Small and mid-sized warehouses ship loads that stand on pallets anywhere on the floor. A fixed wrapping machine means carrying every pallet to it. They need a self-propelled pallet stretch wrapper: a battery machine that one person leads to a pallet by hand, and that then circles the pallet unattended and winds film on it from bottom to top. People walk nearby, so it must be safe to touch and to be hit by.

It works indoors on smooth, dry concrete at 5 to 40 °C and must satisfy EN 415-6. It is a middle-priced product: cost matters, but less than safety and uptime. The maker is a general machine builder with sheet metal, machining, welding and assembly shops, and has outside suppliers for castings, mouldings, formed plastics, coatings, electronics and standard drives.

| Need | Target or limit |
|---|---|
| Yearly volume | 300 |
| Loads | Euro pallets (144 high) and larger, to 2,000 mm high |
| Film below the pallet's top | 40 mm or more |
| Film reel | 500 mm wide, 76 mm core, to 250 mm across and 20 kg |
| Film stretched to | 2.2 times its length or more |
| Film pull on the load | settable, 30 to 100 N |
| Travel speed | 50 m/min among people, 80 on a fenced floor |
| Stopping among people | before a rigid part reaches whoever is touched |
| Supply | 24 V battery, 800 W rated, charged from 115/230 V |
| Pallets per charge | 60 |
| Parked length, width | 1,900 and 1,400 mm |
| Height, travelling and wrapping | 2,500 and 2,700 mm |
| Mass without film | 350 kg |
| Pull or push on the handle | 300 N |
| Moment on the steering at its end stops | 330 N·m |
| Fork truck tines that carry it | 120 x 35 mm |

The designer's answer:

**1. What the load asks of the machine**
The film must travel from below the pallet's top to above a 2,000 load. I give the carriage 1,657 mm of lift. The film then spans 93 to 593 mm at the bottom and 1,750 to 2,250 at the top. That laps the pallet by 51 and leaves 250 to fold over the load, less what the film narrows when it is stretched.
The lifted mass, with a 20 kg reel, is estimated at 81 kg, or 795 N.

**2. Finding the way round a pallet**
A scanner with a steering motor would work, but it adds an actuator and a safety-rated controller. I let the pallet steer. A wheel on an arm runs along the load and turns the front wheels. At a corner it loses contact, and a spring swings the steering to the right.
- The spring is set to 500 N on a 75 mm lever: 38 N·m, or 50 N at the feeler wheel, 749 mm from the kingpin.
- The right lock is 40°, which puts the turning centre 620/tan 40° = 739 mm to the right. The left lock is 45°, so that the centre stays 275 mm outside the driven wheel's middle.
- Released from the left lock, the spring gives up 87 J. A hydraulic shock absorber takes it in the last 5.4°. Before that the feeler swings free and could strike someone, so a damper must slow the whole swing, but not the way back, or the feeler would push light loads harder; how far it may do so without losing a corner is to be tested.
- Each end stop is a 22 mm post. 330 N·m on a 161 mm lever is 2,050 N; 65 mm below the deck it bends the post's root to 127 MPa.

**3. One driven wheel, two braked ones**
Two driven wheels need a differential or a second motor and drive. I drive only the left, outer wheel, whose push also turns the machine toward the load.
- The motor gives 45 N·m on a 310 mm wheel, or 290 N. Rolling at 2 % of 400 kg takes 78 N and the film 100 N.
- 2,900 rpm through 35:1 is 83 rpm, or 80.7 m/min.
- The right wheel carries a spring-applied brake of 140 N·m. The motor's 4 N·m brake gives the same through the gearbox.
- Each wheel sits close outside its bearings, with 48.5 mm from the outer bearing's middle to the wheel's. One bearing cartridge design serves both rear wheels and the kingpin.

**4. Touching people gently**
A flexible polypropylene band reaches 202 mm ahead of the upright tiller stem. Its ends sit on hinged shoes, and a push from any side turns one and forces a safety switch open. At 50 m/min and 2.9 m/s² braking alone takes 0.83²/5.8 = 0.12 m; with switching delays I estimate 182 mm.
Under the carriage hangs a plate that trips after rising 3 of its 19 mm. It reaches 130 mm round the reel's axis: with the base plate's outline alone, a 250 reel would overhang it by up to 25 and could land on a foot first. Rollers stand at least 25 mm apart for fingers, and a switched gate closes their nip.

**5. Lifting 81 kg without dropping it**
For 5.3 m/min a lead screw of 20 mm and 10 mm lead would need 530 rpm, too close to the 570 or so at which 1.9 m of it whirls. A chain has no such limit.
- A worm gearmotor at 28 rpm drives a 20-tooth 06B sprocket: 190.5 mm per turn, 5.3 m/min. It is rated for 860 N, which leaves 65 for friction: to be measured.
- If the chain goes slack, a spring swings a pawl into slots 40 mm apart in the mast. Whether they withstand the blow is to be tested.
- The trolley runs inside the mast on eight polyamide rollers. With the load's centre taken 316 mm behind the chain that lifts it and 239 mm between roller pairs, each main roller carries 795 x 316/239/2 = 526 N, which a 608 bearing takes (static rating about 1,370 N); the polyamide's creep is to be tested.
- The mast is two folded 3 mm halves round a folded partition, with the trolley behind it and the electrics in front. Strips narrow its rear slot to 10 mm against fingers.

**6. Stretching film without dragging the load**
A braked roller would stretch the film by pulling on the load, which shifts light goods. I gear two 80 mm rollers together, 75 to 30 teeth, so the film leaves 2.5 times as long.
- The motor turns the fast roller at 350 rpm, or 88 m/min, faster than the machine travels. 4.4 N·m at 40 mm radius gives 110 N.
- A sprung dancer pays out 62 mm of film at corners, and its sensor sets the motor's speed. If the film parts, a small shock absorber catches it.
- Back, side, base and head plates bolt up to a box, because the reel hangs well to one side.

**7. Power and wiring**
Motors of 450, 170 and 180 W add up to 800 W. Two 12 V, 100 Ah batteries sit over the deck, each with its own charger. Stop button, bumper, foot guard and gate switches run in series to a safety relay that cuts the drives and closes the brakes without the controller.
Three cables reach the carriage through an energy chain of 48 mm bend radius, behind a divider from the lift chain. The tiller's cable lies in a slack loop over the fork.

**8. Making 300 a year**
- Chassis, mast, trolley and carriage plates: laser-cut, folded where needed, welded or bolted. Stamping tools would not pay. Steel is S235 (chain anchor and hanger arms S355), powder coated, zinc plated or blackened; base and head plates are aluminium, to spare lifted mass.
- Shafts: turned from bright C45 bar. Kingpin, front axle and cartridges: S355.
- Feeler arm, tiller stem and loops: bent tube.
- Gears: hobbed C45, greased.
- Hood and carriage cover: vacuum-formed ABS, with draft on every side. An injection mould for a metre-long hood is out of proportion here.
- Guide rollers and reel cones: turned polyamide.
- Bought: wheels, bearings, gearmotors, brakes, chain, shock absorbers, switches, batteries, chargers, drives, beacon.

**9. Assembly and service**
1. Weld chassis, mast, fork, tiller and trolley; drill and tap in jigs; coat.
2. Fit rear axles, gearmotor, brake and wheels.
3. Fit the fork from below, then hook the steering spring on slack and draw it tight with its eye bolt. Add the feeler arm and its wheel.
4. Lower trolley and tensioner into the open mast, join the chain at the upper hatch, fit the lift motor, bolt on the cap. They come out the same way.
5. Fit the electrics, then bolt the mast down with six M10.
6. Build the carriage frame, hang it on four M8, then add rollers, head plate and gears.
7. Fit chargers and batteries, connect them with the isolator off, and put on the hood. Then fit tiller, front wheels and bumper, switch on and test every stop.

**10. Check against the brief**

| Target | Verdict |
|---|---|
| Volume 300 | met: no process needs a large tool; cost and uptime to be worked out |
| Load height 2,000 | met: film reaches 2,250 |
| Euro pallets and larger | corner following to be tested |
| Film lap 40 | to be tested: 51 at the film's full width, less its narrowing at each edge; 11 is all it may lose, or the carriage must go lower |
| Reel | met: a 250 reel clears the side plate by 15, and the foot guard reaches 5 beyond it |
| Stretch 2.2 | to be tested: 2.5 by gearing leaves 12 % for film slip; the motor's torque must be checked on real film |
| Pull 30 to 100 N | to be tested; estimate 25 to 130 on the dancer |
| Speed 50 and 80 | met: 80.7 at rated load, 50 by the drive's ceiling |
| Stop among people | missed beside the band; to be tested at 50, in left turns too, where the nose outruns the driven wheel: 182 of 202 mm behind the band when it runs straight; the feeler wheel and its arm, skirts and rear wheels reach beyond its width, and at left lock the feeler wheel stands ahead of it. The band must widen from 620 to at least 2 x 385 = 770 mm: its shoes must then hold it 75 further out, clear of the skirts, and the 202 - 182 = 20 mm that are left must cover how far it gives before one trips. The feeler wheel and its arm need a switched bumper of their own, deep enough for the stop. It turns with the steering and can meet the load after a corner, so the load must push it aside without tripping it, which is to be tested. At 80 it needs an estimated 406, so 80 is unlocked only behind a fence. Nothing switched guards the rear in reverse: it needs a bumper deeper than the stop from 30 m/min |
| 24 V, 800 W, 115/230 V | voltages met; 800 W met at the motors' shafts, but the battery gives 48 A x 24 V = 1,152 W: which do you mean? |
| 60 pallets per charge | to be tested: 44 A for the motors and up to 4 A for brakes and controls, over an assumed 1.4 min, is 1.12 Ah, so 80 Ah gives about 71 |
| Parked length, width | length met so far: 1,693 over band and gate knob, which leaves 207 for the rear bumper; width to be checked with the feeler's own bumper, which may add 1,400 - 1,236 = 164: without it 1,236, and 1,264 at the feeler's widest swing |
| Heights | met: 2,270 and 2,428 |
| Mass 350 kg | missed: the parts add up to about 379, 8 % over, to which the feeler's damper and bumper, the wider band and the rear bumper will add. Lithium batteries would be lighter but dearer, and would take weight from where it steadies the machine: will you accept the excess? |
| Handle 300 N | to be tested: stem 64 MPa, upper stop pin 115 MPa, lower one about 140 MPa; the pin's line contact on the fork will bed in |
| Steering 330 N·m | posts met at 127 of S235's 235 MPa; their welds to be worked out, full path to be tested |
| Tines 120 x 35 | size met: pockets are 142 x 42 clear; balance on the forks missed: the angles below put the centre of mass, with a full reel, 148/(tan 21° - tan 10°) x tan 10° = 126 mm ahead of the axle, 22 behind the rear pocket, which must move back |
| EN 415-6; 5 to 40 °C | standard missed while the feeler swings undamped and the bumpers don't cover the whole width and the rear; all else to be tested |

The weak spot still open is rearward stability. With a full reel at the top the machine would tip on its rear wheels at an estimated 10°. Skids behind the axle therefore land at 6° and should raise that to about 21°. Reverse is limited to 30 m/min. Even so, a stop at 2.9 m/s² in reverse acts like a 16.5° slope for 0.17 s and would lift the front wheels: weight must move forward, or the brakes bite softer in reverse. All this needs a tilt test.

The model that follows doesn't yet have the changes I ask for above, at feeler, band, rear, fork pocket and for rearward stability. All of them protect people, so the machine can't be released until they are built in and tested.

design.py (build123d, millimetres) builds the pieces and their assembly, and ends with product, the parts list, where each made piece names the folder of its shop programs. Its other words: bodies: what moves as one, the first standing still; joins: how the copies of a body hold; joints: a tree, each at 0 in the pose drawn; stops: copies that meet at the end of a range; couples: gears, screws, belts and cables; followers: pushed along until they touch; rolls: how it runs on the floor; springs: their two ends; cables: drawn only; order: each copy with the way it comes from, and how far; show: about six seconds of the product at work; along: threaded on before the wire is fixed; carries: the load of its use; yearly: how many are made in a year; spec: the ratings, loads, sizes and flows of such a product; drives: what moves each axis; tools: tool points with their payload. Part 1 of 6:

FILE: design.py
"""Self-propelled pallet stretch wrapper. x forward, y to the left, z up; the origin is on the floor under the rear axle."""

import functools
import math

from build123d import *


X, Y, Z = Vector(1, 0, 0), Vector(0, 1, 0), Vector(0, 0, 1)
SIDES = (1, -1)  # left, right

# Standard parts
PITCH = {3: 0.5, 4: 0.7, 5: 0.8, 6: 1, 8: 1.25, 10: 1.5, 12: 1.75, 16: 2}
CLEAR = {3: 3.4, 4: 4.5, 5: 5.5, 6: 6.6, 8: 9, 10: 11, 12: 13.5, 16: 17.5}
HEX_KEY = {3: 2.5, 4: 3, 5: 4, 6: 5, 8: 6, 10: 8}
CAP_HEAD = {3: 5.5, 4: 7, 5: 8.5, 6: 10, 8: 13, 10: 16}  # ISO 4762
BUTTON_HEAD = {3: (5.7, 2), 4: (7.6, 2.5), 5: (9.5, 3), 6: (10.5, 4), 8: (14, 5)}  # ISO 7380: head, key
HEXAGON = {4: (7, 2.8, 3.2), 5: (8, 3.5, 4.7), 6: (10, 4, 5.2), 8: (13, 5.3, 6.8), 10: (16, 6.4, 8.4), 16: (24, 10, 14.8)}  # across flats, bolt head, nut
SHOULDER = {8: (6, 11, 13, 5.5), 10: (8, 13, 16, 7), 12: (10, 16, 18, 8), 16: (12, 18, 24, 11)}  # ISO 7379: thread, its length, head, its height
BEARING = {"608": (8, 22, 7), "6004": (20, 42, 12), "6205": (25, 52, 15), "6800": (10, 19, 5)}
SEAT, GRIP, SLIP = 0.01, 0.02, 0.015  # a ring that turns is tight, on a k6 journal or in an N7 bore; one that stands slides, in H7 or on g6
END_FLOAT = 0.2
LEAD_IN = 0.5
FINE_THREAD = 12  # M12 x 1 on proximity switches and push buttons
SWITCH_L, SENSOR_L = 40, 60
CLINCH = {5: (6.4, 8.7, 2), 6: (8.7, 11, 4)}  # self-clinching nuts: hole, body, its height
GLAND_THREAD = 16  # M16 x 1.5
SPRING_PIN = (3, 24)  # ISO 8752
PIVOT_BEARING = (10, 12, 7, 18, 1)  # acetal bush: bore, outside, length, flange, its thickness

# Safety switches of bumper, foot guard and roller gate; a cam forces their contacts open after 2 of its lift
SAFETY_BODY, SAFETY_NOSE, SAFETY_HOLES = (50, 30, 20), 20, (28, 20)  # from the roller to the body; to the screws, and their pitch
PLUNGER_D, PLUNGER_ROLLER, PLUNGER_TRAVEL, CAM_LIFT, CAM_RAMP = 10, (12, 5), 5, 4, 40

# Chassis
FLOOR_Z, FLOOR_T = 60, 10
REAR_X, REAR_T, WALL_T = -135, 5, 8
CROSS_X = 330  # rear face of the cross wall
SIDE_Y, SIDE_T = 240, 10  # inner face of the side walls
HEEL_XS, HEEL_Z = (-148, -112), 14  # each side wall ends in a skid, which meets the floor when the machine has reared by 6 degrees
DECK_Z, DECK_T = 320, 8
DECK_TOP, FLOOR_TOP = DECK_Z + DECK_T, FLOOR_Z + FLOOR_T
DECK_NOSE = ((790, 148), (826, 70))
POCKET_XS, POCKET_W, POCKET_Z, POCKET_T = (144, 430), 150, 274, 4
SKIRT_Y, SKIRT_T, SKIRT_R, SKIRT_Z = 373, 6, 8, 20
SKIRT_REAR, SKIRT_BEND, SKIRT_ANGLE, SKIRT_NOSE = 172, 485, 28, 108
ARM_SLOT_X, ARM_SLOT_Z = 358, (210, 268)  # its end stays 25 behind the arm, for fingers
SKIRT_HOLES, SKIRT_HOLE_ZS = (62, 96), (35, 152)  # along the skirt's nose, and their heights
EARTH_STUD, STRAP_HOLE = (36, 183), (56, 186)  # take an antistatic strap
MAINS_EARTH = (-92, 146)
CROSS_CABLE = (200, 185)  # y, z of the cable holes in the cross wall
DECK_CABLE = (700, 60)
CABLE_HOLE = 20
ISOLATOR_AT, INLET_AT = (205, 108), (150, 112)  # y, z on the left rear wall
INLET_CUT, INLET_PITCH = (27.5, 32), 40  # IEC 60320 C14 with a fuse drawer

# Rear wheels and bearing cartridges
WHEEL_D, WHEEL_W, WHEEL_Y, WHEEL_RIM, WHEEL_HUB = 310, 80, 305, 252, 50
AXLE_Z = WHEEL_D / 2
CART_D, CART_FLANGE, CART_FLANGE_T, CART_PILOT, CART_L, CART_PCD = 70, 110, 12, 10, 64, 90
SHAFT_D, SHAFT_COLLAR, COLLAR_L, SPACER_L = 25, 32, 6, 6
HUB_START = CART_L + SPACER_L  # from the shaft's collar
SHAFT_END = HUB_START + WHEEL_HUB - 0.5
SHAFT_TAIL, BRAKE_TAIL = 85, 68  # in the gearbox's hollow shaft, and in the hub of the right wheel's brake
AXLE_KEY = (8, 7, 40, 4, 3.3)  # DIN 6885: width, height, length, depth in the shaft and in the hub
AXLE_KEY_ZS = (HUB_START + 24, -COLLAR_L - 44)
GEARBOX, GEARBOX_W, GEARBOX_BOLTS = 140, 100, 100
TRACTION_MOTOR_D, TRACTION_TOP = 100, 335
BRAKE_D, BRAKE_W, HUB_D = 160, 90, 45
RELEASE_D, RELEASE_KNOB, RELEASE_REACH = 8, 20, (95, 250)  # hand releases of the two wheel brakes

# Steering
KINGPIN_X, STEER_RIGHT, STEER_LEFT = 620, -40, 45  # it stands on its right stop; at left lock the turning centre is still 275 outside the driven wheel
FRONT_D, FRONT_W, FRONT_HUB, FRONT_Y = 250, 60, 68, 66
CROWN_Z, CROWN_T = 250, 10
CHEEK_Y, CHEEK_T, CHEEK_HOLE = 29, 6, (60, 170)
KINGPIN_SPIGOT, KINGPIN_FLATS = 26, 20
LEVER_Z, LEVER_T, LEVER_R, LEVER_W, LEVER_ANGLE = DECK_TOP - CART_PILOT + HUB_START, 12, 80, 30, -110
POST_D, POST_L, STOP_D = 22, 72, 34
STOP_L, DAMPER_ROD_D, DAMPER = 24, 8, (25, 110, 25)  # M25 x 1.5, length, stroke; it takes the spring's 87 J in the last 5.4 degrees
DAMPER_BUTTON, DAMPER_R, DAMPER_LUG_Y, DAMPER_LUG_T = (20, 8), 255, 70, 12  # it lies square to the radius from the kingpin
STRIKER_RS, STRIKER_SKEW = (228, 272), 2.7  # the crown's radial edge meets it within this angle of square, all along the stroke
STEER_ANCHOR, SPRING_ANCHOR = (220, -75), (35, 50, 120, 5)  # legs, width, height, sheet
SPRING_EYE, EYE_REACH = (15, 9, 110), 35  # ring radius, its wire, thread; from the anchor to the ring's middle
STEER_SPRING, STEER_SPRING_Z = (6, 46, 16), LEVER_Z + LEVER_T + 27  # wire, outside, legs of the eyes
STEER_HOOK = 34  # outside; the spring's ends are coned down to its hooks
PIN_D, PIN_L = 12, 2 * (CHEEK_Y + CHEEK_T)

# Tiller
STEM_W, STEM_D, STEM_T, STEM_R = 50, 30, 3, 5
STEM_FOOT, STEM_LEAN = (208, 0, 55), 21
STEM_MOVES = (130, (21, 1100), 80, (42, 400), 110)  # straights, and bends as angle and radius
STEM_PIVOT, STEM_STOP, STEM_LUG, STEM_TAIL = 54, 100, 112, 40
DOUBLER, PIVOT_THREAD = (84, 40, 2), (10, 13)
STEM_CABLE, STEM_CABLE_D = (-STEM_D / 2, 10, 136), 12  # M12 x 1.5
TILLER_DOWN = 60
LUG_OUT, LUG_T, LUG_W = 48, 6, 26
PIVOT_TUBE, PIVOT_TUBE_L, PIVOT_BUSH = 21, 53.4, (12, 16, 12, 20, 2)  # bush: bore, outside, length, flange, its thickness
TILLER_ANCHOR = (-30, 205)
TILLER_SPRING = (4, 28, 12)
LOOP_D, LOOP_T, LOOP_R, LOOP_ANGLE, LOOP_LEG, LOOP_DOWN = 22, 2, 60, 24, 122, 55
CAP_W, CAP_D, CAP_H, CAP_LAP, CAP_T, CAP_PITCH = 58, 38, 24, 14, 4, 24
BUTTON_COLLAR = (15.6, 21, 6)  # bore, foot, height

# Feeler
ARM_W, ARM_H, ARM_T, ARM_R = 50, 30, 3, 5
ARM_ROOT, ARM_HEADING = (-175, -136), -48.5  # on the steering unit
ARM_CRANK, ARM_BEND_R = 16, 150
ARM_MOVES = (369, (ARM_CRANK, ARM_BEND_R), 140, (-ARM_CRANK, ARM_BEND_R), 118)
ARM_BOLTS, ARM_SLEEVE = (30, 130), (CLEAR[10], 18, ARM_H - ARM_T)
BLOCK_L, TONGUE_L, TONGUE_SCREW = 50, 40, 22
ROD_D, ROD_HOLE, ROD_Z, ROD_TOP, ROD_JOURNAL = 25, 25.1, 78, 440, 20
FEELER_D, FEELER_W, FEELER_RIM, FEELER_HUB = 260, 85, 112, 75  # tyre 3.00-4
COLLAR_D, COLLAR_H = 40, 12

# Bumper
BAND_Y, BAND_T, BAND_ZS, BAND_X, BAND_FRONT = 310, 5, (20, 125), 590, 1165
BAND_SCREW_XS, BAND_SCREW_ZS = (616, 648), (75, 112)
BUMPER_Z = sum(SKIRT_HOLE_ZS) / 2
BRACKET_T, BRACKET_H, BRACKET_ENDS, BRACKET_DEPTH = 4, 139, (40, 106), 114  # along the skirt's nose, and in from its outer face
SHOE_AT, SHOE_STOP_R, SHOE_SWING = (114, 45), 30, 12  # its pivot likewise; it trips at 3 degrees either way
SHOE_T, SHOE_W, SHOE_FRONT, SHOE_TONGUE, SHOE_SPACER, SHOE_PLAY = 4, 38, 662, 63, 7, 0.5
SHOE_CAM_R, SHOE_CAM_HEADING = 49, 195

# Mast
MAST_FRONT, MAST_Y, MAST_T, MAST_TOP = 90, 90, 3, 2070
FOOT_T, FOOT_Y, FOOT_XS, FOOT_BOLT_Y, FOOT_BOLT_XS = 10, 130, (-125, 120), 112, (-95, -5, 85)
MAST_Z, MAST_CAP_T = FLOOR_TOP + FOOT_T, 8
CAP_SEAT, CAP_SCREW_XS = (156, 30, 8), (-55, 63)
TAB_L, TAB_ZS = 30, range(150, 2000, 305)  # the left half closes the mast, so the partition's tabs are welded into it from outside, and ground flush
SLOT_W, SLOT_GAP, STRIP_T, STRIP_LEGS = 30, 10, 1.5, (3, 8)  # its strips keep fingers from the chain
COVER_W, COVER_T, COVER_SCREW_Y, OPENING_W = 166, 1.5, 73, 124
UPPER_COVER, UPPER_SCREWS = (1585, 2060), (1620, 2025)
LOWER_COVER, LOWER_SCREWS = (735, 1367), (773, 1051, 1329)
MOTOR_WINDOW = (148, 450)  # width and top
HATCH_Y, HATCH_H, HATCH_STEP, HATCH_LAP = 47, 120, (26, 73), 4  # its step leaves room for a limit switch
HATCH_ZS = (255, 1795)  # at the lower a hand spreads the chain's loop before the motor goes in; at the upper it reaches anchor, links, pawl and the energy chain's fixed end
HATCH_NOTCH, HATCH_HOLES = 24, [(y, HATCH_H + 7) for y in (20, 42)]  # the cover's screws lie beside the lift motor
PANEL_AT, PANEL, PANEL_CUT = (28, 1534), (100, 180, 5), (70, 150)
STOP_AT, STOP_HOLE = (28, 1327), 22.3  # IEC 60947-5-1
AERIAL_AT, AERIAL, AERIAL_CUT = (8, 1837), (96, 210, 6), (70, 180)
EYE_X, BEACON_AT, BEACON_SCREW = -25, (38, 42), -40
TRACK_X, WEB_X, HAT_Y, HAT_TOP = -80, -20, 62, 2034  # the partition's running face and the rear of its web
WEB_FRONT = WEB_X + MAST_T
WEB_GLAND_Y, WEB_GLAND_ZS = -43, (1936, 1962, 1988)
VENT_D, VENTS = 11, [(y, z) for y in (-35, -17, 1, 19) for z in (680, 700, 720, 1400, 1420, 1560, 1580, 1600)]

# Lift
LIFT, DROP = 1577, 80  # up and down; at the bottom the film laps a 144 pallet by 50
CHAIN_PITCH, CHAIN_LINKS, CHAIN_X, TEETH = 9.525, 406, -40, 20  # ISO 606, 06B-1
CHAIN_ROLLER, CHAIN_INNER, CHAIN_BUSH, CHAIN_H = 6.35, 5.72, 8.53, 8.26
CHAIN_R = CHAIN_PITCH / 2 / math.sin(math.pi / TEETH)
CHAIN_C = (CHAIN_LINKS - TEETH) / 2 * CHAIN_PITCH
SPROCKET_Z = 140
IDLER_Z = SPROCKET_Z + CHAIN_C
WORM_BOX, WORM_BOX_L, WORM_BOLTS, WORM_HOLE, WORM_PLATE_T, LIFT_MOTOR_TOP = 100, 63, 80, 70, 8, 290
LIFT_KEY = (5, 5, 20, 3, 2.3)
TENSIONER_T, TENSIONER_W, TENSIONER_TOP, TENSIONER_EAR, TENSION_Y = 12, 36, 2026, 14, 27
TENSIONER_LOCK_ZS, TENSION_RANGE = (IDLER_Z - 22, IDLER_Z + 22), (-5, 15)
TENSION_SCREWS = [(WEB_X - TENSIONER_T / 2, s * TENSION_Y) for s in SIDES]
TROLLEY_X, TROLLEY_T, TROLLEY_Y, TROLLEY_END_Y = (REAR_X + MAST_T + TRACK_X) / 2, 15, 76, 66
BUFFER_D, BUFFER_H = 20, 20
TROLLEY_ZS = (FLOOR_TOP + BUFFER_H + DROP, MAST_TOP - MAST_CAP_T - BUFFER_H - LIFT)
ROLLER_D, ROLLER_W, ROLLER_GAP, ROLLER_SEAT, ROLLER_SHIM = 50, 14, 1, 1.6, 2.5
ROLLER_OUT = ROLLER_SEAT + ROLLER_SHIM
MAIN_ROLLER_ZS, ROLLER_OFFSET = (198, 437), 0.75  # the carriage's weight holds the lower pair forward and the upper pair back, in a track 2 wider
SIDE_ROLLER_ZS, SIDE_ROLLER_Y, SIDE_ROLLER_HOLE = (252, 383), MAST_Y - MAST_T - ROLLER_D / 2 - 0.5, 11  # each is set to the welded mast, by 1.5 either way
ANCHOR_Y, ANCHOR_Z, ANCHOR_T, ANCHOR_BAR = 43, SPROCKET_Z + 17.5 * CHAIN_PITCH, 8, (16, 50)  # it rocks on a stud beside the chain, whose pull keeps its pawl out of the partition
ANCHOR_STUD, ANCHOR_PITCHES, ANCHOR_ARM, LINK_PIN, LINK_PLATE = 12, 3, 20, 3.28, 1.2  # two connecting links pin the chain's ends to it
PAWL_TOE, PAWL_SWING = (12, -55), 12  # from the stud; when the chain goes slack, a spring swings it into the next slot
LADDER, LADDER_PITCH = (12, 26), 40
FORK_Y, FORK_T, FORK_JAWS, FORK_MOUTH = 4, 15, (20, 34), 22  # its jaws stop the anchor's arm both ways
PAWL_SPRING, PAWL_SCREW = (8, 1.2, 24), 10
LIMIT_DEPTH, LIMIT_ZS = 7, (ANCHOR_Z - DROP, ANCHOR_Z + LIFT)  # the switches sense the stud's head
CARRIER, CARRIER_X, CARRIER_ZS = (25, 15, 48), -63.5, (215, 1815)  # energy chain: width, height, bend; its moving and its fixed end
CARRIER_END, CARRIER_TONGUE, CARRIER_HOLES, CARRIER_EAR = 30, 3, 13, (11, 6)
CARRIER_YS = (ANCHOR_Y + ANCHOR_BAR[0] / 2 + CARRIER_TONGUE - CARRIER[1] / 2, MAST_T - HAT_Y + CARRIER[1] / 2 + 0.5)
DIVIDER_X, DIVIDER_T, DIVIDER_Y, DIVIDER_LEG, DIVIDER_ZS = -50, 1.5, -20, 16, (100, CARRIER_ZS[1] + CARRIER_END)
TROLLEY_CABLE_Z, BACK_GLAND_ZS = 444, (440, 466, 492)
HANGER_X, HANGER_T, HANGER_W, HANGER_ZS, HANGER_BOLT_Y = -170, 10, 120, (224, 426), 42
HANGER_ARM, HANGER_ARM_ZS = (8, 40), (250, 400)

# Electrics in the mast
PLATE_W, PLATE_ZS, PLATE_T = 96, (765, 1290), 6
PLATE_SCREWS = [(s * 36, z) for z in (775, 1280) for s in SIDES]
DRIVE, DRIVE_ZS, DRIVE_HOLES = (90, 116, 42), (950, 1078, 1206), 104
CONTACTOR_AT, RELAY_AT, CONTROL_FUSE_AT, UNIT_HOLES = (20, 835), (-32, 835), (-12, 835), 80
BOARD, BOARD_Z, BOARD_HOLES, STANDOFF_L = (100, 170, 1.6), 1700, (84, 130), 12
PLUGS = {"supply": (0, -70), "safety": (-42, -47), "drives": (-42, -24), "lift": (-42, -3), "carriage": (-42, 16), "tiller": (42, -50), "traction": (42, -33), "lower limit": (42, -16), "keypad": (42, 1),
         "upper limit": (42, 18), "beacon": (42, 33), "wheel brake": (22, -70)}  # keyed sockets on the board

# Carriage
BASE_Z, BASE_T, HEAD_Z, HEAD_T = 142, 8, 742, 8
BASE_TOP, HEAD_TOP = BASE_Z + BASE_T, HEAD_Z + HEAD_T
HEAD_XS, HEAD_YS, HEAD_R = (-507, -170), (-303, 89), 21
BACK_T, BACK_YS, BACK_RETURNS, BACK_FLANGE = 4, (-298, 85), (32, 50), 42
BACK_BOLT_X, BACK_BOLT_YS = -198, (-255, -105, 45)
BACK_SLOT = (-240, 620, 14, 72)
GUSSET_T, GUSSET_Y, GUSSET_END, GUSSET_FLANGE, GUSSET_BOLT_Y = 3, 80, -360, 30, 66  # the side plate, which joins back, base and head to a box
GUSSET_BOLT_XS, GUSSET_BOLT_ZS = (-236, -291, -346), (245, 309, 373, 437, 707)
PHOTOCELL_X, PHOTOCELL_ZS, SPARE_ZS = -191, (645, 690), (495, 549)
CABLE_MOUNTS = ((-278, 702), (-278, 657), (-105, 724), (-278, 553))
BOX_Y, BOX_ZS, HEAD_CABLE = -96, (645, 695), (-235, -170)
SLOW_AT, MODULE, BIG_TEETH, SMALL_TEETH = (-406, -90), 2, 75, 30
GEAR_C = MODULE * (BIG_TEETH + SMALL_TEETH) / 2
FAST_ANGLE, MOTOR_ANGLE = (teeth * 360 / BIG_TEETH for teeth in (-14, -1))  # both pinions stand at a tooth of the big gear
ENTRY_ANGLE, ENTRY_C = 42, 78  # 25 or more lies between any two rollers, for fingers; the film wraps the slow one by 160 degrees and the fast one by 185
FAST_AT, MOTOR_AT, ENTRY_AT = ((SLOW_AT[0] + c * math.cos(math.radians(a)), SLOW_AT[1] + c * math.sin(math.radians(a))) for a, c in ((FAST_ANGLE, GEAR_C), (MOTOR_ANGLE, GEAR_C), (ENTRY_ANGLE, ENTRY_C)))
MOTOR_D, MOTOR_PCD = 80, 66
GEAR_Z, GEAR_W, BACKLASH = 768, 20, 0.3
GEAR_KEY = (6, 6, 14, 3.5, 2.8)
STRETCH_D, STRETCH_ZS, CORE_TOP, CORE_D, CORE_T, PLUG_L = 80, (153, 688), 737, 70, 5, 25
JOURNAL_D, STRETCH_SHAFT_D, STRETCH_BAR = 20, 25, 26
HOUSING_PILOT, HOUSING_PILOT_L, HOUSING_D, HOUSING_H, HOUSING_FLANGE, HOUSING_FLANGE_T, HOUSING_PCD = 50, 4, 52, 15, 76, 6, 64
WAVE_WASHER = (35, 41.6, 2)  # over each upper bearing, which floats by 1.5 either way
IDLER_D, IDLER_T, IDLER_ZS, IDLER_AXLE_D, IDLER_JOURNAL = 22, 3, (161, 688), 12, 10
EXIT_AT = (-492, -288)
DANCER_L, DANCER_HEADING, DANCER_SWING, DANCER_T, DANCER_W = 100, 90, 30, 6, 24  # it pays out 62 of film
DANCER_ZS = (153, 690)  # undersides of its two arms
DANCER_PIN_R, DANCER_TAIL, DANCER_ANCHOR = 50, -55, (-470, -188)  # the upper arm's tail takes the spring
DANCER_SENSOR_R, DANCER_SENSOR_HEADING = 26, -8  # the tail covers the sensor evenly over the whole swing
DANCER_SPRING, DANCER_SPRING_Z = (4, 32, 2), HEAD_Z - 28  # 25 to 130 N in the film
DANCER_ROD_D, DANCER_BUTTON, DANCER_DAMPER = 4, (12, 6), (14, 90, 20)  # M14 x 1.5, length, stroke; it catches the dancer by its pin's head when the film parts
DANCER_DAMPER_SWING = 10  # it lies along the pin's path at this swing
DAMPER_MOUNT, DAMPER_MOUNT_HOLES, DAMPER_MOUNT_SET = (34, 22, 12), 24, 12  # wide, high, long; its middle behind the damper's front
REEL_AT, REEL_D, FILM_W, CORE_BORE, CORE_OD, CORE_L = (-378, 220), 200, 500, 76, 92, 510  # 500 film on a 76 core
SPINDLE_D, SPINDLE_L, CONE_D, CONE_FLANGE, CONE_L = 25, 548, 110, 16, 50
DRAG_RING, CONE_POCKET, REEL_COIL = (70, 104, 2), (36, 30), (32, 2.5)  # the brake holds the film back with 20 N, from a full reel to its core
GATE_AT, GATE_X, GATE_EDGE, GATE_T = (-488, 58), -505, -112, 2
NIP_GAP, NIP_HEADINGS, RETURN_YS, RETURN_TOP = 5, (119, 132), (14, -2), 728  # a return to the slow roller and a leg to the fast one shut their nip in
GATE_GAP, GATE_SPACER, GATE_OPEN, GATE_KNOB = 4, 8.5, 90, (-70, 700)
GATE_CAM_R, GATE_CAM_HEADING, GATE_STOP_R, GATE_HEEL = 40, -50, 24, 28
CATCH, CATCH_HOLES, CATCH_Y = (14, 46, 13), 35, -45
GUARD_T, GUARD_DROP, GUARD_PIN_D, GUARD_PLAY = 2, 36, 16, 1
GUARD_LOBE = 130  # its radius round the reel, which may be 250 across
GUARD_PINS, GUARD_HEADINGS = ((-335, -272), (-432, 70), (-240, 22)), (0, -70, -90)  # and where each one's switch lies, out of the film's way; they trip after 3 of the guard's 19
LID_T, LID_SHOULDER, LID_TOP, LID_RIDGE, LID_ROUND, DRAFT = 2.3, 828, 840, 851, 5, 3
LID_PAD = (1.5, 62, 92, 72)  # proud, along x, along y, high
LID_RIBS, LID_RIB_H = ((-320,), (-187, -107, -27)), 22  # at the hem: x on the sides, y on the front
LID_SCREWS = [*((-380, y) for y in HEAD_YS), (-215, HEAD_YS[1] + LID_PAD[0])]

# Hood
HOOD_T, HOOD_ROUND, HEM_Z = 3.5, 12, 262
HOOD_Y, HOOD_REAR, HOOD_REAR_DRAFT, NOSE_X = 378, -150, 4, 850
HOOD_KNEE, HOOD_SLANT = 484, 33.5
HOOD_FACETS = (  # a point, the heading and the rise of the normal
    ((0, HOOD_Y, HEM_Z), 90, DRAFT), ((HOOD_KNEE, HOOD_Y, HEM_Z), 90 - HOOD_SLANT, DRAFT), ((NOSE_X, 75, HEM_Z), 26, DRAFT), ((NOSE_X, 0, HEM_Z), 0, DRAFT),
    ((838, 0, 420), 0, 36), ((HOOD_REAR, 0, HEM_Z), 180, HOOD_REAR_DRAFT), ((-131, 366, 484), 144, 41))
RIDGE_Y, RIDGE_Z, SHOULDER_R = 185, 658, 250
BROW_AT, BROW_HEADING, BROW_FALL, BROW_R = (405, 98, 200), 17.5, 29.5, 421
VALLEY_Z = 528
TROUGHS = ((638, 9.5, 135, 55), (VALLEY_Z, 0, 96, 75))  # height at the mast, fall, half width, slope of the banks
NOSE_PANEL_X, NOSE_PANEL_Y, NOSE_PANEL_FLARE = 834, 48, 35
RECESS, RECESS_DRAFT, RECESS_Z, RECESS_TRIM_Y = 97, 6, 330, 165
NOTCH_X, NOTCH_ENDS, NOTCH_Z, ARCH_R = 140, (130, 170), 322, 165  # its ends are measured along the slanted side
NOSE_SCREW_Y, NOSE_SCREW_Z = 25, 350
TOP_KNOB, REAR_KNOB = (682, 58), (226, 358)  # x, y on top; y, z at the rear
EAR, EAR_PAD, NOSE_BRACKET_T, NOSE_BRACKET_W = (48, 60, 6), 3, 4, 136
HOOD_HOLE_DS = (10, 10, 13, 13, 13, 13)  # under washers and knobs, for the weldment's scatter and the plastic's growth

# Batteries and chargers
BATTERY, BATTERY_AT = (330, 172, 220), (319, 226)
TRAY_T, TRAY_LIP = 3, 30
CLAMP_X, CLAMP_PITCH, CLAMP_W, CLAMP_T = 372, 196, 30, 6
TERMINAL_X, TERMINAL_Y = 135, 55
CHARGER, CHARGER_XS, CHARGER_Y, CHARGER_HOLES = (170, 90, 55), (250, 450), 58, 184
FUSE_AT, FUSE_HOLES = (530, 200), 90
CHARGE_FUSE, CHARGE_FUSE_TAB = (34, 14, 12), (16, 1)


def lean(heading, rise=0):
    """A unit vector, by its heading about z and its rise."""
    h, r = math.radians(heading), math.radians(rise)
    return Vector(math.cos(h) * math.cos(r), math.sin(h) * math.cos(r), math.sin(r))


def at(point, axis=Z, x_dir=None):
    """A place whose z axis points along axis."""
    return Plane(point, x_dir=x_dir or (Y if abs(Vector(axis).X) > 0.9 else X), z_dir=axis).location


def flat(points, z, axis=Z):
    return [at((x, y, z), axis) for x, y in points]


def ring_of(centre, pcd, count, first=0):
    return [(centre[0] + v.X, centre[1] + v.Y) for v in (lean(first + k * 360 / count) * pcd / 2 for k in range(count))]


def square_of(centre, across, along=None):
    return [(centre[0] + a * across / 2, centre[1] + b * (along or across) / 2) for a in SIDES for b in SIDES]


def outline(points, plane=Plane.XY, radius=0):
    """A polygon; a third number at a corner is its own radius."""
    with BuildSketch() as sketch:
        with BuildLine():
            Polyline([p[:2] for p in points], close=True)
        make_face()
        for p in points:
            if r := p[2] if len(p) > 2 else radius:
                fillet(sketch.vertices().sort_by_distance((*p[:2], 0))[0], r)
    face = sketch.face()
    return plane * (face if face.normal_at().Z > 0 else -face)


def span(us, vs, plane=Plane.XY, radius=0):
    return outline([(us[0], vs[0]), (us[1], vs[0]), (us[1], vs[1]), (us[0], vs[1])], plane, radius)


def folded(points, t, radius, plane=Plane.XY):
    """The section of a bent sheet. The points run along one face, and the metal lies to their left."""
    p = [Vector(*q) for q in points]
    ways = [(b - a).normalized() for a, b in zip(p, p[1:])]
    face, back = [(p[0], 0)], [(p[0] + Z.cross(ways[0]) * t, 0)]
    for corner, u, v in zip(p[1:], ways, ways[1:]):
        left = u.cross(v).Z > 0
        face.append((corner, radius + t * left))
        back.append((corner + Z.cross(u + v) * (t / (1 + u.dot(v))), radius + t * (not left)))
    face.append((p[-1], 0))
    back.append((p[-1] + Z.cross(ways[-1]) * t, 0))
    return outline([(q.X, q.Y, r) for q, r in face + back[::-1]], plane)


def stepped(z, steps, edge=LEAD_IN):
    """The (radius, z) line of a shaft from z upward; each step is a diameter and where it ends. Outer corners are chamfered."""
    line = []
    for k, (d, end) in enumerate(steps):
        before, after = steps[k - 1][0] if k else 0, steps[k + 1][0] if k + 1 < len(steps) else 0
        line += [(d / 2 - edge, z), (d / 2, z + edge)] if d - before > 2.5 * edge else [(d / 2, z)]
        line += [(d / 2, end - edge), (d / 2 - edge, end)] if d - after > 2.5 * edge else [(d / 2, end)]
        z = end
    return line


def bored(z, steps, edge=LEAD_IN):
    """The line of a bore, with a lead-in at each mouth."""
    line = [(d / 2, h) for (d, end), start in zip(steps, [z, *(s[1] for s in steps)]) for h in (start, end)]
    (r0, z0), (r1, z1) = line[0], line[-1]
    return [(r0 + edge, z0), (r0, z0 + edge), *line[1:-1], (r1, z1 - edge), (r1 + edge, z1)]


def lathed(outer, inner=None):
    """Half the section of a round piece."""
    return outline([*outer, *(inner or [(0, outer[0][1]), (0, outer[-1][1])])[::-1]], Plane.XZ)


def tap_depths(d, depth):
    """A blind thread's tap drill, and how deep its full diameter goes."""
    return round(d - PITCH[d] + 0.04, 1), depth + 3 * PITCH[d]


@functools.cache
def blind_thread(d, depth):
    """A tapped blind hole, from z = 0 downward."""
    core, deep = tap_depths(d, depth)
    with BuildPart() as hole:
        revolve(outline([(0, 0), (d / 2, 0), (d / 2, -depth), (core / 2, -depth), (core / 2, -deep), (0, -deep - 0.3 * core)], Plane.XZ), Axis.Z)
    return hole.part


def key_seat(key, d, z):
    """The floor of a keyway on the +x side of a shaft."""
    with BuildSketch(Plane((d / 2 - key[3], 0, z), x_dir=Z, z_dir=X)) as seat:
        SlotOverall(key[2], key[0])
    return seat.sketch


def keyed_bore(key, d):
    with BuildSketch() as bore:
        Circle(d / 2)
        Rectangle(d / 2 + key[4], key[0], align=(Align.MIN, Align.CENTER))
    return bore.sketch


def arc_slot(centre, r, heading, swing, pin):
    """Its ends stop a pin that swings about centre, from heading on."""
    spare = math.copysign(math.degrees(0.2 / r), swing)
    with BuildLine(mode=Mode.PRIVATE) as arc:
        CenterArc(centre, r, heading + spare, swing - 2 * spare)
    with BuildSketch(mode=Mode.PRIVATE) as slot:
        SlotArc(arc.edge(), pin + 0.4)
    return slot.sketch


def roller_rest(r):
    """How far a safety switch's roller rests from the axis of a cam of radius r."""
    return r + PLUNGER_ROLLER[0] / 2 - CAM_LIFT


def cam_root(r):
    """Where the cam's ramps meet, under the resting roller."""
    return roller_rest(r) - PLUNGER_ROLLER[0] / 2 / math.cos(math.radians(CAM_RAMP))


def cam_notch(r, heading):
    root = lean(heading) * cam_root(r)
    return outline([(root.X, root.Y, 2), *(tuple(root + lean(heading + s * (90 - CAM_RAMP)) * 4 * CAM_LIFT)[:2] for s in SIDES)])


def switch_seat(pivot, r, heading, axis=Z):
    """The place of a safety switch at a cam: under its roller, with x away from the cam."""
    return at(Vector(pivot) + lean(heading) * roller_rest(r), axis, lean(heading))


def switch_holes(*seats):
    return [seat * Pos(SAFETY_HOLES[0], s * SAFETY_HOLES[1] / 2, 0) for seat in seats for s in SIDES]


def bent(start, heading, toward, moves):
    """The centre line of a tube that is bent in one plane."""
    p, way, edges = Vector(start), Vector(heading), []
    normal = way.cross(Vector(toward)).normalized()
    for move in moves:
        if isinstance(move, tuple):
            angle, radius = move
            pivot = Axis(p + normal.cross(way) * math.copysign(radius, angle), normal)
            swing = lambda a: pivot.position + (p - pivot.position).rotate(Axis((0, 0, 0), normal), a)
            edges.append(Edge.make_three_point_arc(p, swing(angle / 2), swing(angle)))
            p, way = swing(angle), way.rotate(Axis((0, 0, 0), normal), angle)
        else:
            edges.append(Edge.make_line(p, p + way * move))
            p += way * move
    return Wire(edges)


# Frames of the moving groups, and the places that follow from the sizes
STEER = Pos(KINGPIN_X, 0, 0) * Rot(0, 0, STEER_RIGHT)
STEM_WAY, STEM_FACE = lean(0, 90 - STEM_LEAN), lean(0, -STEM_LEAN)
STEM_LINE = bent(STEM_FOOT, STEM_WAY, -STEM_FACE, STEM_MOVES)
STEM = at(STEM_FOOT, STEM_WAY, STEM_FACE)
STEM_END = at(STEM_LINE @ 1, STEM_LINE % 1, Y.cross(STEM_LINE % 1))
PIVOT = Vector(STEM_FOOT) + STEM_WAY * STEM_PIVOT
UP_STOP = Vector(STEM_FOOT) + STEM_WAY * STEM_STOP
DOWN_STOP = PIVOT - lean(0, 90 - STEM_LEAN - TILLER_DOWN) * STEM_TAIL - lean(0, -STEM_LEAN - TILLER_DOWN) * ((STEM_D + PIN_D) / 2)
LUG_EYE = Vector(STEM_FOOT) + STEM_WAY * STEM_LUG - STEM_FACE * LUG_OUT
LOOP_SPAN = 2 * LOOP_R / math.cos(math.radians(LOOP_ANGLE))
LOOP_ENDS = [STEM_LINE @ (1 - s / STEM_LINE.length) for s in (LOOP_DOWN, LOOP_DOWN + LOOP_SPAN)]
ARM = Pos(*ARM_ROOT, CROWN_Z - ARM_H / 2) * Rot(0, 0, ARM_HEADING)
ARM_LINE = bent((0, 0, 0), X, Z, ARM_MOVES)
BLOCK = ARM * Pos(ARM_LINE @ 1)
ROD_AT = (BLOCK * Pos(BLOCK_L / 2, 0, 0)).position
ROD = STEER * Pos(ROD_AT.X, ROD_AT.Y, 0) * Rot(0, 0, ARM_HEADING)
LEVER = Pos(KINGPIN_X, 0, LEVER_Z) * Rot(0, 0, LEVER_ANGLE)
on_arm = lambda u, v: tuple(Vector(ARM_ROOT) + lean(ARM_HEADING) * u + lean(ARM_HEADING + 90) * v)[:2]
STRIKER = [tuple(lean(180 - STEER_RIGHT - STRIKER_SKEW) * r)[:2] for r in STRIKER_RS]
CROWN = [(100, -46), (100, 46), (-90, 46), STRIKER[0], (*STRIKER[1], 4), on_arm(ARM_BOLTS[1] + 25, -ARM_W / 2), on_arm(ARM_BOLTS[1] + 25, ARM_W / 2), (-75, -46)]
DAMPER_X, DAMPER_Z = KINGPIN_X - DAMPER_R, CROWN_Z + CROWN_T / 2


def stop_post(edge, share, lock):
    """Where a post hangs under the deck, so that an edge of the crown meets its sleeve at full lock."""
    a, b = Vector(CROWN[edge]), Vector(CROWN[edge + 1])
    p = a + (b - a) * share + (b - a).normalized().cross(Z) * (STOP_D / 2)
    return tuple(Vector(KINGPIN_X, 0) + p.rotate(Axis.Z, lock))[:2]


STOP_POSTS = [stop_post(2, 0.85, STEER_RIGHT), stop_post(6, 0.35, STEER_LEFT)]
DANCER = Pos(*EXIT_AT, 0) * Rot(0, 0, DANCER_HEADING)
DANCER_AT = tuple(Vector(EXIT_AT) + lean(DANCER_HEADING) * DANCER_L)[:2]
DANCER_PIN = tuple(Vector(EXIT_AT) + lean(DANCER_HEADING + DANCER_TAIL) * DANCER_PIN_R)[:2]
DANCER_SENSOR = tuple(Vector(EXIT_AT) + lean(DANCER_SENSOR_HEADING) * DANCER_SENSOR_R)[:2]
DANCER_OUT = lean(DANCER_HEADING + DANCER_TAIL - DANCER_DAMPER_SWING - 90)  # the way the film draws the pin
DANCER_DAMPER_AT = at(Vector(*DANCER_PIN, HEAD_TOP + DAMPER_MOUNT[1] / 2) - DANCER_OUT * (SHOULDER[10][2] / 2 + DANCER_BUTTON[1] + 1), DANCER_OUT, Z.cross(DANCER_OUT))
DAMPER_MOUNT_AT = DANCER_DAMPER_AT * Pos(0, 0, -DAMPER_MOUNT_SET)
DAMPER_SCREWS = [tuple((DAMPER_MOUNT_AT * Pos(s * DAMPER_MOUNT_HOLES / 2, 0, 0)).position)[:2] for s in SIDES]
NIP_EDGES = [tuple(Vector(p) - Vector(GATE_AT) + lean(heading) * (STRETCH_D / 2 + NIP_GAP))[:2] for p, heading in zip((SLOW_AT, FAST_AT), NIP_HEADINGS)]
GATE_STOP = tuple(Vector(GATE_AT) + lean(GATE_CAM_HEADING) * GATE_STOP_R)[:2]
GATE_SWITCH = switch_seat((*GATE_AT, HEAD_Z), GATE_CAM_R, GATE_CAM_HEADING, -Z)
CATCH_AT = at((GATE_X + GATE_T + CATCH[0] / 2, CATCH_Y, HEAD_Z), -Z)
CATCH_SCREWS = [CATCH_AT * Pos(0, s * CATCH_HOLES / 2, 0) for s in SIDES]
GUARD_SWITCHES = [switch_seat((*p, BASE_TOP), GUARD_PIN_D / 2, heading) for p, heading in zip(GUARD_PINS, GUARD_HEADINGS)]
GUARD_Z = BASE_Z - GUARD_DROP
NOSE_OUT, REAR_OUT = lean(0, DRAFT), lean(180, HOOD_REAR_DRAFT)
CART_BOLTS = ring_of((0, 0), CART_PCD, 4)
KINGPIN_BOLTS = ring_of((KINGPIN_X, 0), CART_PCD, 4, 45)
MAST_BOLTS = [(x, s * FOOT_BOLT_Y) for s in SIDES for x in FOOT_BOLT_XS]
CLAMP_RODS = [(CLAMP_X, s * BATTERY_AT[1] + k * CLAMP_PITCH / 2) for s in SIDES for k in SIDES]
CHARGER_SCREWS = [(x + k * CHARGER_HOLES / 2, CHARGER_Y) for x in CHARGER_XS for k in SIDES]
FUSE_SCREWS = [(FUSE_AT[0], FUSE_AT[1] + k * FUSE_HOLES / 2) for k in SIDES]
UNIT_SCREWS = [(0, z + k * DRIVE_HOLES / 2) for z in DRIVE_ZS for k in SIDES] + [(y, z + k * UNIT_HOLES / 2) for y, z in (CONTACTOR_AT, RELAY_AT, CONTROL_FUSE_AT) for k in SIDES]
HANGER_BOLTS = [(s * HANGER_BOLT_Y, z) for z in HANGER_ARM_ZS for s in SIDES]
HOUSING_SCREWS = [p for centre in (SLOW_AT, FAST_AT) for p in ring_of(centre, HOUSING_PCD, 3, 30)]
MOTOR_SCREWS = ring_of(MOTOR_AT, MOTOR_PCD, 4, 45)
BACK_BOLTS = [(BACK_BOLT_X, y) for y in BACK_BOLT_YS]
GUSSET_BOLTS = [(x, GUSSET_BOLT_Y) for x in GUSSET_BOLT_XS]
GUSSET_HOLES = [*(at((HANGER_X - BACK_T, GUSSET_BOLT_Y, z), X) for z in GUSSET_BOLT_ZS), *flat(GUSSET_BOLTS, BASE_TOP, -Z), *flat(GUSSET_BOLTS, HEAD_Z)]
SEAT_Y = MAST_Y - MAST_T - CAP_SEAT[1] / 2
CAP_BOLTS = [(x, s * SEAT_Y) for s in SIDES for x in CAP_SCREW_XS]
CARRIER_SCREWS = [(CARRIER_YS[1] + CARRIER_EAR[0] + 2, CARRIER_ZS[1] + CARRIER_END / 2 + s * CARRIER_HOLES / 2) for s in SIDES]
LADDER_FOOT = ANCHOR_Z + Vector(PAWL_TOE).rotate(Axis.Z, PAWL_SWING).Y - 2
LADDER_ZS = [LADDER_FOOT + LADDER[1] / 2 + k * LADDER_PITCH for k in range(-DROP // LADDER_PITCH, LIFT // LADDER_PITCH + 1)]


def on_skirt(side, along, depth=0, z=0):
    """A point on the skirt's slanted nose: from the bend, and in from the outer face."""
    p = Vector(SKIRT_BEND, SKIRT_Y, z) + lean(-SKIRT_ANGLE) * along - lean(90 - SKIRT_ANGLE) * depth
    return Vector(p.X, side * p.Y, p.Z)


def skirt_out(side):
    return lean(side * (90 - SKIRT_ANGLE))


def on_nose(y, z, depth=0):
    return Vector(NOSE_PANEL_X - (z - HEM_Z) * math.tan(math.radians(DRAFT)), y, z) - NOSE_OUT * depth


def on_tail(y, z, depth=0):
    return Vector(HOOD_REAR + (z - HEM_Z) * math.tan(math.radians(HOOD_REAR_DRAFT)), y, z) - REAR_OUT * depth


# Chassis: one weldment
def make_floor_plate():
    with BuildPart() as plate:
        extrude(span((REAR_X, CROSS_X), (-SIDE_Y, SIDE_Y), Plane.XY.offset(FLOOR_Z)), FLOOR_T)
        with Locations(MAST_BOLTS):
            Hole(10 / 2)
        with Locations(MAINS_EARTH):
            Hole(6 / 2)
    return plate.part


def make_side_wall():
    ear_low, ear_high = (on_tail(0, REAR_KNOB[1] + k * EAR[1] / 2, HOOD_T + EAR_PAD + EAR[2]) for k in (-1, 1))
    pocket = (POCKET_XS[0], POCKET_XS[0] + POCKET_W)
    with BuildPart() as wall:
        extrude(outline([(REAR_X, FLOOR_TOP), (HEEL_XS[0], FLOOR_Z - 20, 20), (HEEL_XS[0], HEEL_Z, 5), (HEEL_XS[1], HEEL_Z, 10), (HEEL_XS[1] + FLOOR_Z - HEEL_Z, FLOOR_Z, 20),
                         (CROSS_X, FLOOR_Z), (CROSS_X, DECK_Z), (pocket[1], DECK_Z), (pocket[1], POCKET_Z, 8), (pocket[0], POCKET_Z, 8), (pocket[0], DECK_Z), (-80, DECK_Z, 20),
                         (-105, ear_high.Z, 5), (ear_high.X, ear_high.Z), (ear_low.X, ear_low.Z), (REAR_X, DECK_Z)], Plane.XZ), SIDE_T / 2, both=True)
        with Locations(at((0, 0, AXLE_Z), -Y)):
            Hole(CART_D / 2 + 0.15)
            with Locations(CART_BOLTS):
                Hole(8 / 2)
            with Locations(square_of((0, 0), GEARBOX_BOLTS)):
                Hole(CLEAR[8] / 2)
    return wall.part


def rear_wall(side):
    with BuildPart() as wall:
        extrude(span(sorted((side * (MAST_Y + 2), side * SIDE_Y)), (FLOOR_TOP, DECK_Z), Plane.YZ.offset(REAR_X)), REAR_T)
        if side > 0:
            with BuildSketch(Plane.YZ.offset(REAR_X)):
                with Locations(ISOLATOR_AT):
                    Circle(STOP_HOLE / 2)
                with Locations(INLET_AT):
                    RectangleRounded(*INLET_CUT, 2)
                    with GridLocations(INLET_PITCH, 0, 2, 1):
                        Circle(3 / 2)
            extrude(amount=REAR_T, mode=Mode.SUBTRACT)
    return wall.part


def make_left_rear_wall():
    return rear_wall(1)

def make_right_rear_wall():
    return rear_wall(-1)


def make_cross_wall():
    with BuildPart() as wall:
        with BuildSketch(Plane.YZ.offset(CROSS_X)):
            add(span((SKIRT_T - SKIRT_Y, SKIRT_Y - SKIRT_T), (FLOOR_Z, DECK_Z)))
            with Locations([(s * CROSS_CABLE[0], CROSS_CABLE[1]) for s in SIDES]):
                Circle(CABLE_HOLE / 2, mode=Mode.SUBTRACT)
        extrude(amount=WALL_T)
    return wall.part


def make_damper_lug():  # welded into the corner of cross wall and deck
    x, reach = CROSS_X + WALL_T, DAMPER_X - CROSS_X - WALL_T
    with BuildPart() as lug:
        extrude(outline([(x, DAMPER_Z - reach), (x + 2 * reach, DAMPER_Z - reach, 20), (x + 2 * reach, DECK_Z), (x + 8, DECK_Z), (x, DECK_Z - 8)], Plane.XZ.offset(-DAMPER_LUG_Y)), DAMPER_LUG_T, dir=Y)
        with Locations(at((DAMPER_X, DAMPER_LUG_Y, DAMPER_Z), Y)):
            Hole(DAMPER[0] / 2)
    return lug.part


def pocket(x):
    with BuildPart() as channel:
        extrude(folded([(x, DECK_Z), (x, POCKET_Z), (x + POCKET_W, POCKET_Z), (x + POCKET_W, DECK_Z)], POCKET_T, POCKET_T, Plane.XZ), SKIRT_Y, both=True)
        if x + POCKET_W > SKIRT_BEND:
            end = on_skirt(1, SKIRT_NOSE - 12)
            for s in SIDES:
                extrude(outline([(SKIRT_BEND, s * SKIRT_Y), (end.X, s * end.Y), (x + POCKET_W, s * end.Y), (x + POCKET_W, s * SKIRT_Y)]), DECK_Z, mode=Mode.SUBTRACT)
    return channel.part


def make_rear_fork_pocket():
    return pocket(POCKET_XS[0])


def make_front_fork_pocket():
    return pocket(POCKET_XS[1])


def skirt(side):
    face = [(SKIRT_REAR, side * SKIRT_Y), (SKIRT_BEND, side * SKIRT_Y), tuple(on_skirt(side, SKIRT_NOSE))[:2]]
    tab = (POCKET_XS[0] + POCKET_W, POCKET_XS[1])
    with BuildPart() as plate:
        extrude(folded(face[::-side], SKIRT_T, SKIRT_R, Plane.XY.offset(SKIRT_Z)), DECK_Z - SKIRT_Z)
        for x, away in zip(tab, (0, NOSE_X)):
            extrude(outline([(away, POCKET_Z), (x, POCKET_Z, 2 * POCKET_T), (x, DECK_Z), (away, DECK_Z)], Plane.XZ), HOOD_Y, both=True, mode=Mode.SUBTRACT)
        if side < 0:  # the feeler arm swings out here
            extrude(outline([(ARM_SLOT_X, ARM_SLOT_Z[0], 6), (NOSE_X, ARM_SLOT_Z[0]), (NOSE_X, DECK_Z), (tab[1], DECK_Z), (tab[1], ARM_SLOT_Z[1]), (ARM_SLOT_X, ARM_SLOT_Z[1], 6)], Plane.XZ), HOOD_Y, both=True, mode=Mode.SUBTRACT)
            with Locations([at(on_skirt(side, along, 0, z), skirt_out(side)) for along, z in (EARTH_STUD, STRAP_HOLE)]):
                Hole(CLEAR[5] / 2, SKIRT_T)
        with Locations([at(on_skirt(side, s, 0, SKIRT_HOLE_ZS[0]), skirt_out(side)) for s in SKIRT_HOLES]):
            Hole(CLEAR[5] / 2, SKIRT_T)
        with BuildSketch([Plane(on_skirt(side, s, 0, SKIRT_HOLE_ZS[1]), x_dir=Z, z_dir=skirt_out(side)) for s in SKIRT_HOLES]):
            SlotOverall(26, 6)
        extrude(amount=-SKIRT_T, mode=Mode.SUBTRACT)
    return plate.part


def make_left_skirt():
    return skirt(1)


def make_right_skirt():
    return skirt(-1)


def make_deck():
    half = [(POCKET_XS[0], SKIRT_Y - SKIRT_T), (SKIRT_BEND - 15, SKIRT_Y - SKIRT_T), *DECK_NOSE]
    with BuildPart() as deck:
        extrude(outline(half + [(x, -y) for x, y in half[::-1]], Plane.XY.offset(DECK_Z), 4), DECK_T)
        for d, places in ((CART_D + 0.3, [(KINGPIN_X, 0)]), (8, KINGPIN_BOLTS), (CLEAR[8], CLAMP_RODS), (5, CHARGER_SCREWS + FUSE_SCREWS), (CABLE_HOLE, [DECK_CABLE]), (16.3, STOP_POSTS)):
            with Locations(places):
                Hole(d / 2)
    return deck.part


POST = stepped(-DECK_T + 2, [(16, 0), (POST_D, POST_L)])
END_THREAD = (10, 26)


def make_stop_post():
    thread = blind_thread(*END_THREAD)
    with BuildPart() as post:
        revolve(lathed(POST), Axis.Z)
        with Locations((0, 0, POST_L)):
            add(thread, mode=Mode.SUBTRACT)
    return post.part


def make_spring_anchor():
    legs, width, high, t = SPRING_ANCHOR
    with BuildPart() as anchor:
        extrude(folded([(legs, width / 2), (0, width / 2), (0, -width / 2), (legs, -width / 2)], t, t), high)
        with Locations(at((0, 0, STEER_SPRING_Z - DECK_TOP), X)):
            Hole(CLEAR[10] / 2)
    return anchor.part


def make_hood_ear():
    with BuildPart() as ear:
        with BuildSketch():
            RectangleRounded(*EAR[:2], 5)
            Circle(6 / 2, mode=Mode.SUBTRACT)
        extrude(amount=-EAR[2])
    return ear.part


def make_nose_bracket():
    low, knee = on_nose(0, DECK_TOP + 0.4, HOOD_T), on_nose(0, 405, HOOD_T)
    with BuildPart() as bracket:
        extrude(folded([(low.X, low.Z), (knee.X, knee.Z), (TOP_KNOB[0] + 14, VALLEY_Z - HOOD_T), (TOP_KNOB[0] - 14, VALLEY_Z - HOOD_T)], NOSE_BRACKET_T, NOSE_BRACKET_T, Plane.XZ), NOSE_BRACKET_W / 2, both=True)
        with Locations([at(on_nose(s * NOSE_SCREW_Y, NOSE_SCREW_Z, HOOD_T), NOSE_OUT) for s in SIDES]):
            Hole(CLINCH[6][0] / 2, NOSE_BRACKET_T)
        with Locations([(TOP_KNOB[0], s * TOP_KNOB[1], VALLEY_Z) for s in SIDES]):
            Hole(CLINCH[6][0] / 2, 20)
    return bracket.part


def make_battery_tray():
    x = BATTERY[0] / 2 + 2 * TRAY_T
    with BuildPart() as tray:
        extrude(folded([(-x, TRAY_LIP), (-x, 0), (x, 0), (x, TRAY_LIP)], TRAY_T, TRAY_T, Plane.XZ), BATTERY[1] / 2 - 8, both=True)
    return tray.part


def make_battery_clamp():
    with BuildPart() as bar:
        with BuildSketch():
            RectangleRounded(CLAMP_W, CLAMP_PITCH + 24, 8)
            with GridLocations(0, CLAMP_PITCH, 1, 2):
                Circle(CLEAR[8] / 2, mode=Mode.SUBTRACT)
        extrude(amount=CLAMP_T)
    return bar.part


# One bearing cartridge serves both rear wheels and the kingpin; z = 0 is the end of its pilot
CARTRIDGE = stepped(0, [(CART_D, CART_PILOT), (CART_FLANGE, CART_PILOT + CART_FLANGE_T), (CART_D, CART_L)])
CARTRIDGE_BORE = bored(0, [(BEARING["6205"][1] + SLIP, BEARING["6205"][2] + END_FLOAT), (46, CART_L - BEARING["6205"][2]), (BEARING["6205"][1] + SLIP, CART_L)])


def make_bearing_cartridge():
    with BuildPart() as housing:
        revolve(lathed(CARTRIDGE, CARTRIDGE_BORE), Axis.Z)
        with Locations(CART_BOLTS):
            Hole(CLEAR[8] / 2)
    return housing.part


def sleeve_lines(bore, d, length):
    return stepped(0, [(d, length)], 0.3), bored(0, [(bore, length)], 0.3)


def sleeve(bore, d, length):
    with BuildPart() as tube:
        revolve(lathed(*sleeve_lines(bore, d, length)), Axis.Z)
    return tube.part


BEARING_SPACER = (SHAFT_D + 0.2, SHAFT_COLLAR, CART_L - 2 * BEARING["6205"][2])
HUB_SPACER = (SHAFT_D + 0.2, SHAFT_COLLAR, SPACER_L)


def make_bearing_spacer():
    return sleeve(*BEARING_SPACER)


def make_hub_spacer():
    return sleeve(*HUB_SPACER)


HUB_SEAT = SHAFT_D - 0.04
DRIVE_SHAFT, IDLE_SHAFT = (stepped(-COLLAR_L - tail, [(HUB_SEAT, -COLLAR_L), (SHAFT_COLLAR, 0), (SHAFT_D + SEAT, CART_L), (HUB_SEAT, SHAFT_END)]) for tail in (SHAFT_TAIL, BRAKE_TAIL))


def rear_shaft(line):
    thread = blind_thread(*END_THREAD)
    with BuildPart() as shaft:
        revolve(lathed(line), Axis.Z)
        for z in AXLE_KEY_ZS:
            extrude(key_seat(AXLE_KEY, SHAFT_D, z), SHAFT_D, mode=Mode.SUBTRACT)
        with Locations((0, 0, SHAFT_END)):
            add(thread, mode=Mode.SUBTRACT)
    return shaft.part


def make_drive_shaft():
    return rear_shaft(DRIVE_SHAFT)


def make_idle_shaft():
    return rear_shaft(IDLE_SHAFT)


# Steering unit: x toward the tiller, origin on the floor under the kingpin
KINGPIN_NECK = DECK_TOP - CART_PILOT - CROWN_Z - CROWN_T
KINGPIN_END = HUB_START + LEVER_T - 0.5
KINGPIN = stepped(-KINGPIN_NECK - CROWN_T + 3, [(KINGPIN_SPIGOT, -KINGPIN_NECK), (SHAFT_COLLAR, 0), (SHAFT_D + SEAT, CART_L), (HUB_SEAT, KINGPIN_END)])
FLATS_Z = HUB_START - 2


def make_kingpin():
    thread = blind_thread(*END_THREAD)
    with BuildPart() as pin:
        revolve(lathed(KINGPIN), Axis.Z)
        for s in SIDES:
            extrude(span((-SHAFT_D, SHAFT_D), sorted((s * KINGPIN_FLATS / 2, s * SHAFT_D)), Plane.XY.offset(FLATS_Z)), SHAFT_D, mode=Mode.SUBTRACT)
        with Locations((0, 0, KINGPIN_END)):
            add(thread, mode=Mode.SUBTRACT)
    return pin.part


def make_steering_lever():
    with BuildPart() as lever:
        with BuildSketch():
            Circle(24)
            with Locations((LEVER_R / 2, 0)):
                SlotCenterToCenter(LEVER_R, LEVER_W)
            fillet(vertices().filter_by(lambda v: 10 < v.X < 24), 6)
            with BuildSketch(mode=Mode.SUBTRACT):
                Circle(SHAFT_D / 2 + 0.1)
                Rectangle(2 * SHAFT_D, KINGPIN_FLATS + 0.2, mode=Mode.INTERSECT)
            with Locations((LEVER_R, 0)):
                Circle(12 / 2, mode=Mode.SUBTRACT)
        extrude(amount=LEVER_T)
    return lever.part


def make_fork_crown():
    with BuildPart() as crown:
        extrude(outline(CROWN, Plane.XY.offset(CROWN_Z), 10), CROWN_T)
        Hole(KINGPIN_SPIGOT / 2 + 0.15)
        with Locations([on_arm(u, 0) for u in ARM_BOLTS]):
            Hole(10 / 2)
    return crown.part


def make_fork_cheek():
    edge = lambda up, out: (lambda p: (p.X, p.Z))(UP_STOP + STEM_WAY * up + STEM_FACE * out)
    with BuildPart() as cheek:
        extrude(outline([(-52, CROWN_Z), (-52, 105, 25), (0, 88, 25), (170, 88, 25), (*edge(-76, -18), 14), (*edge(-68, 20), 14), (*edge(-30, 20), 12), (*edge(-16, -PIN_D / 2), 6), (*edge(42, -PIN_D / 2), 10),
                         (150, CROWN_Z - 14, 20), (90, CROWN_Z)], Plane.XZ), CHEEK_T / 2, both=True)
        for d, places in ((SHAFT_COLLAR + 0.3, [(0, FRONT_D / 2)]), (PIN_D + 0.3, [(PIVOT.X, PIVOT.Z), (DOWN_STOP.X, DOWN_STOP.Z), TILLER_ANCHOR, CHEEK_HOLE])):
            with Locations([at((x, 0, z), Y) for x, z in places]):
                Hole(d / 2)
    return cheek.part


FRONT_END = FRONT_Y + FRONT_HUB + 0.5
FRONT_AXLE = stepped(-FRONT_END, [(SHAFT_D - 0.15, -FRONT_Y), (SHAFT_COLLAR, FRONT_Y), (SHAFT_D - 0.15, FRONT_END)])


def make_front_axle():
    thread = blind_thread(*END_THREAD)
    with BuildPart() as axle:
        revolve(lathed(FRONT_AXLE), Axis.Z)
        with Locations([at((0, 0, s * FRONT_END), Z * s) for s in SIDES]):
            add(thread, mode=Mode.SUBTRACT)
    return axle.part


def make_cross_pin():
    with BuildPart() as pin:
        Cylinder(PIN_D / 2, PIN_L)
    return pin.part


PIVOT_PIN = stepped(-PIN_L / 2 - PIVOT_THREAD[1], [(PIVOT_THREAD[0], -PIN_L / 2), (PIN_D, PIN_L / 2), (PIVOT_THREAD[0], PIN_L / 2 + PIVOT_THREAD[1])], 0.3)


def make_pivot_pin():
    return turned(PIVOT_PIN)


def make_stem_doubler():
    with BuildPart() as plate:
        extrude(span((0, DOUBLER[0]), (-DOUBLER[1] / 2, DOUBLER[1] / 2), radius=2), DOUBLER[2])
    return plate.part


def tube_section(w, h, t, r, place):
    with BuildSketch(Plane(place)) as section:
        RectangleRounded(w, h, r)
        RectangleRounded(w - 2 * t, h - 2 * t, r - t, mode=Mode.SUBTRACT)
    return section.sketch


CAP_SCREWS = [STEM_END * at((-STEM_D / 2, s * CAP_PITCH / 2, -CAP_LAP / 2), -X) for s in SIDES]


def make_tiller_stem():
    with BuildPart() as stem:
        sweep(tube_section(STEM_D, STEM_W, STEM_T, STEM_R, STEM), STEM_LINE)
        for d, p in ((PIVOT_TUBE + 0.2, PIVOT), (PIN_D + 0.2, UP_STOP)):
            with Locations(at(p, Y)):
                Hole(d / 2)
        with Locations(CAP_SCREWS):
            Hole(3 / 2, 2 * STEM_T)
        with Locations(STEM * at(STEM_CABLE, -X)):
            Hole(STEM_CABLE_D / 2, 2 * STEM_T)
    return stem.part


def loop_moves(over):
    return (LOOP_LEG + over, (180, LOOP_R), LOOP_LEG + over - 2 * LOOP_R * math.tan(math.radians(LOOP_ANGLE)))


def make_tiller_loop():
    way = lean(-LOOP_ANGLE)
    with BuildPart() as loop:
        with BuildSketch(Plane(-way * LOOP_D, x_dir=Z, z_dir=way)):
            Circle(LOOP_D / 2)
            Circle(LOOP_D / 2 - LOOP_T, mode=Mode.SUBTRACT)
        sweep(path=bent(-way * LOOP_D, way, -Y, loop_moves(LOOP_D)))
        split(bisect_by=Plane.YZ)
    return loop.part
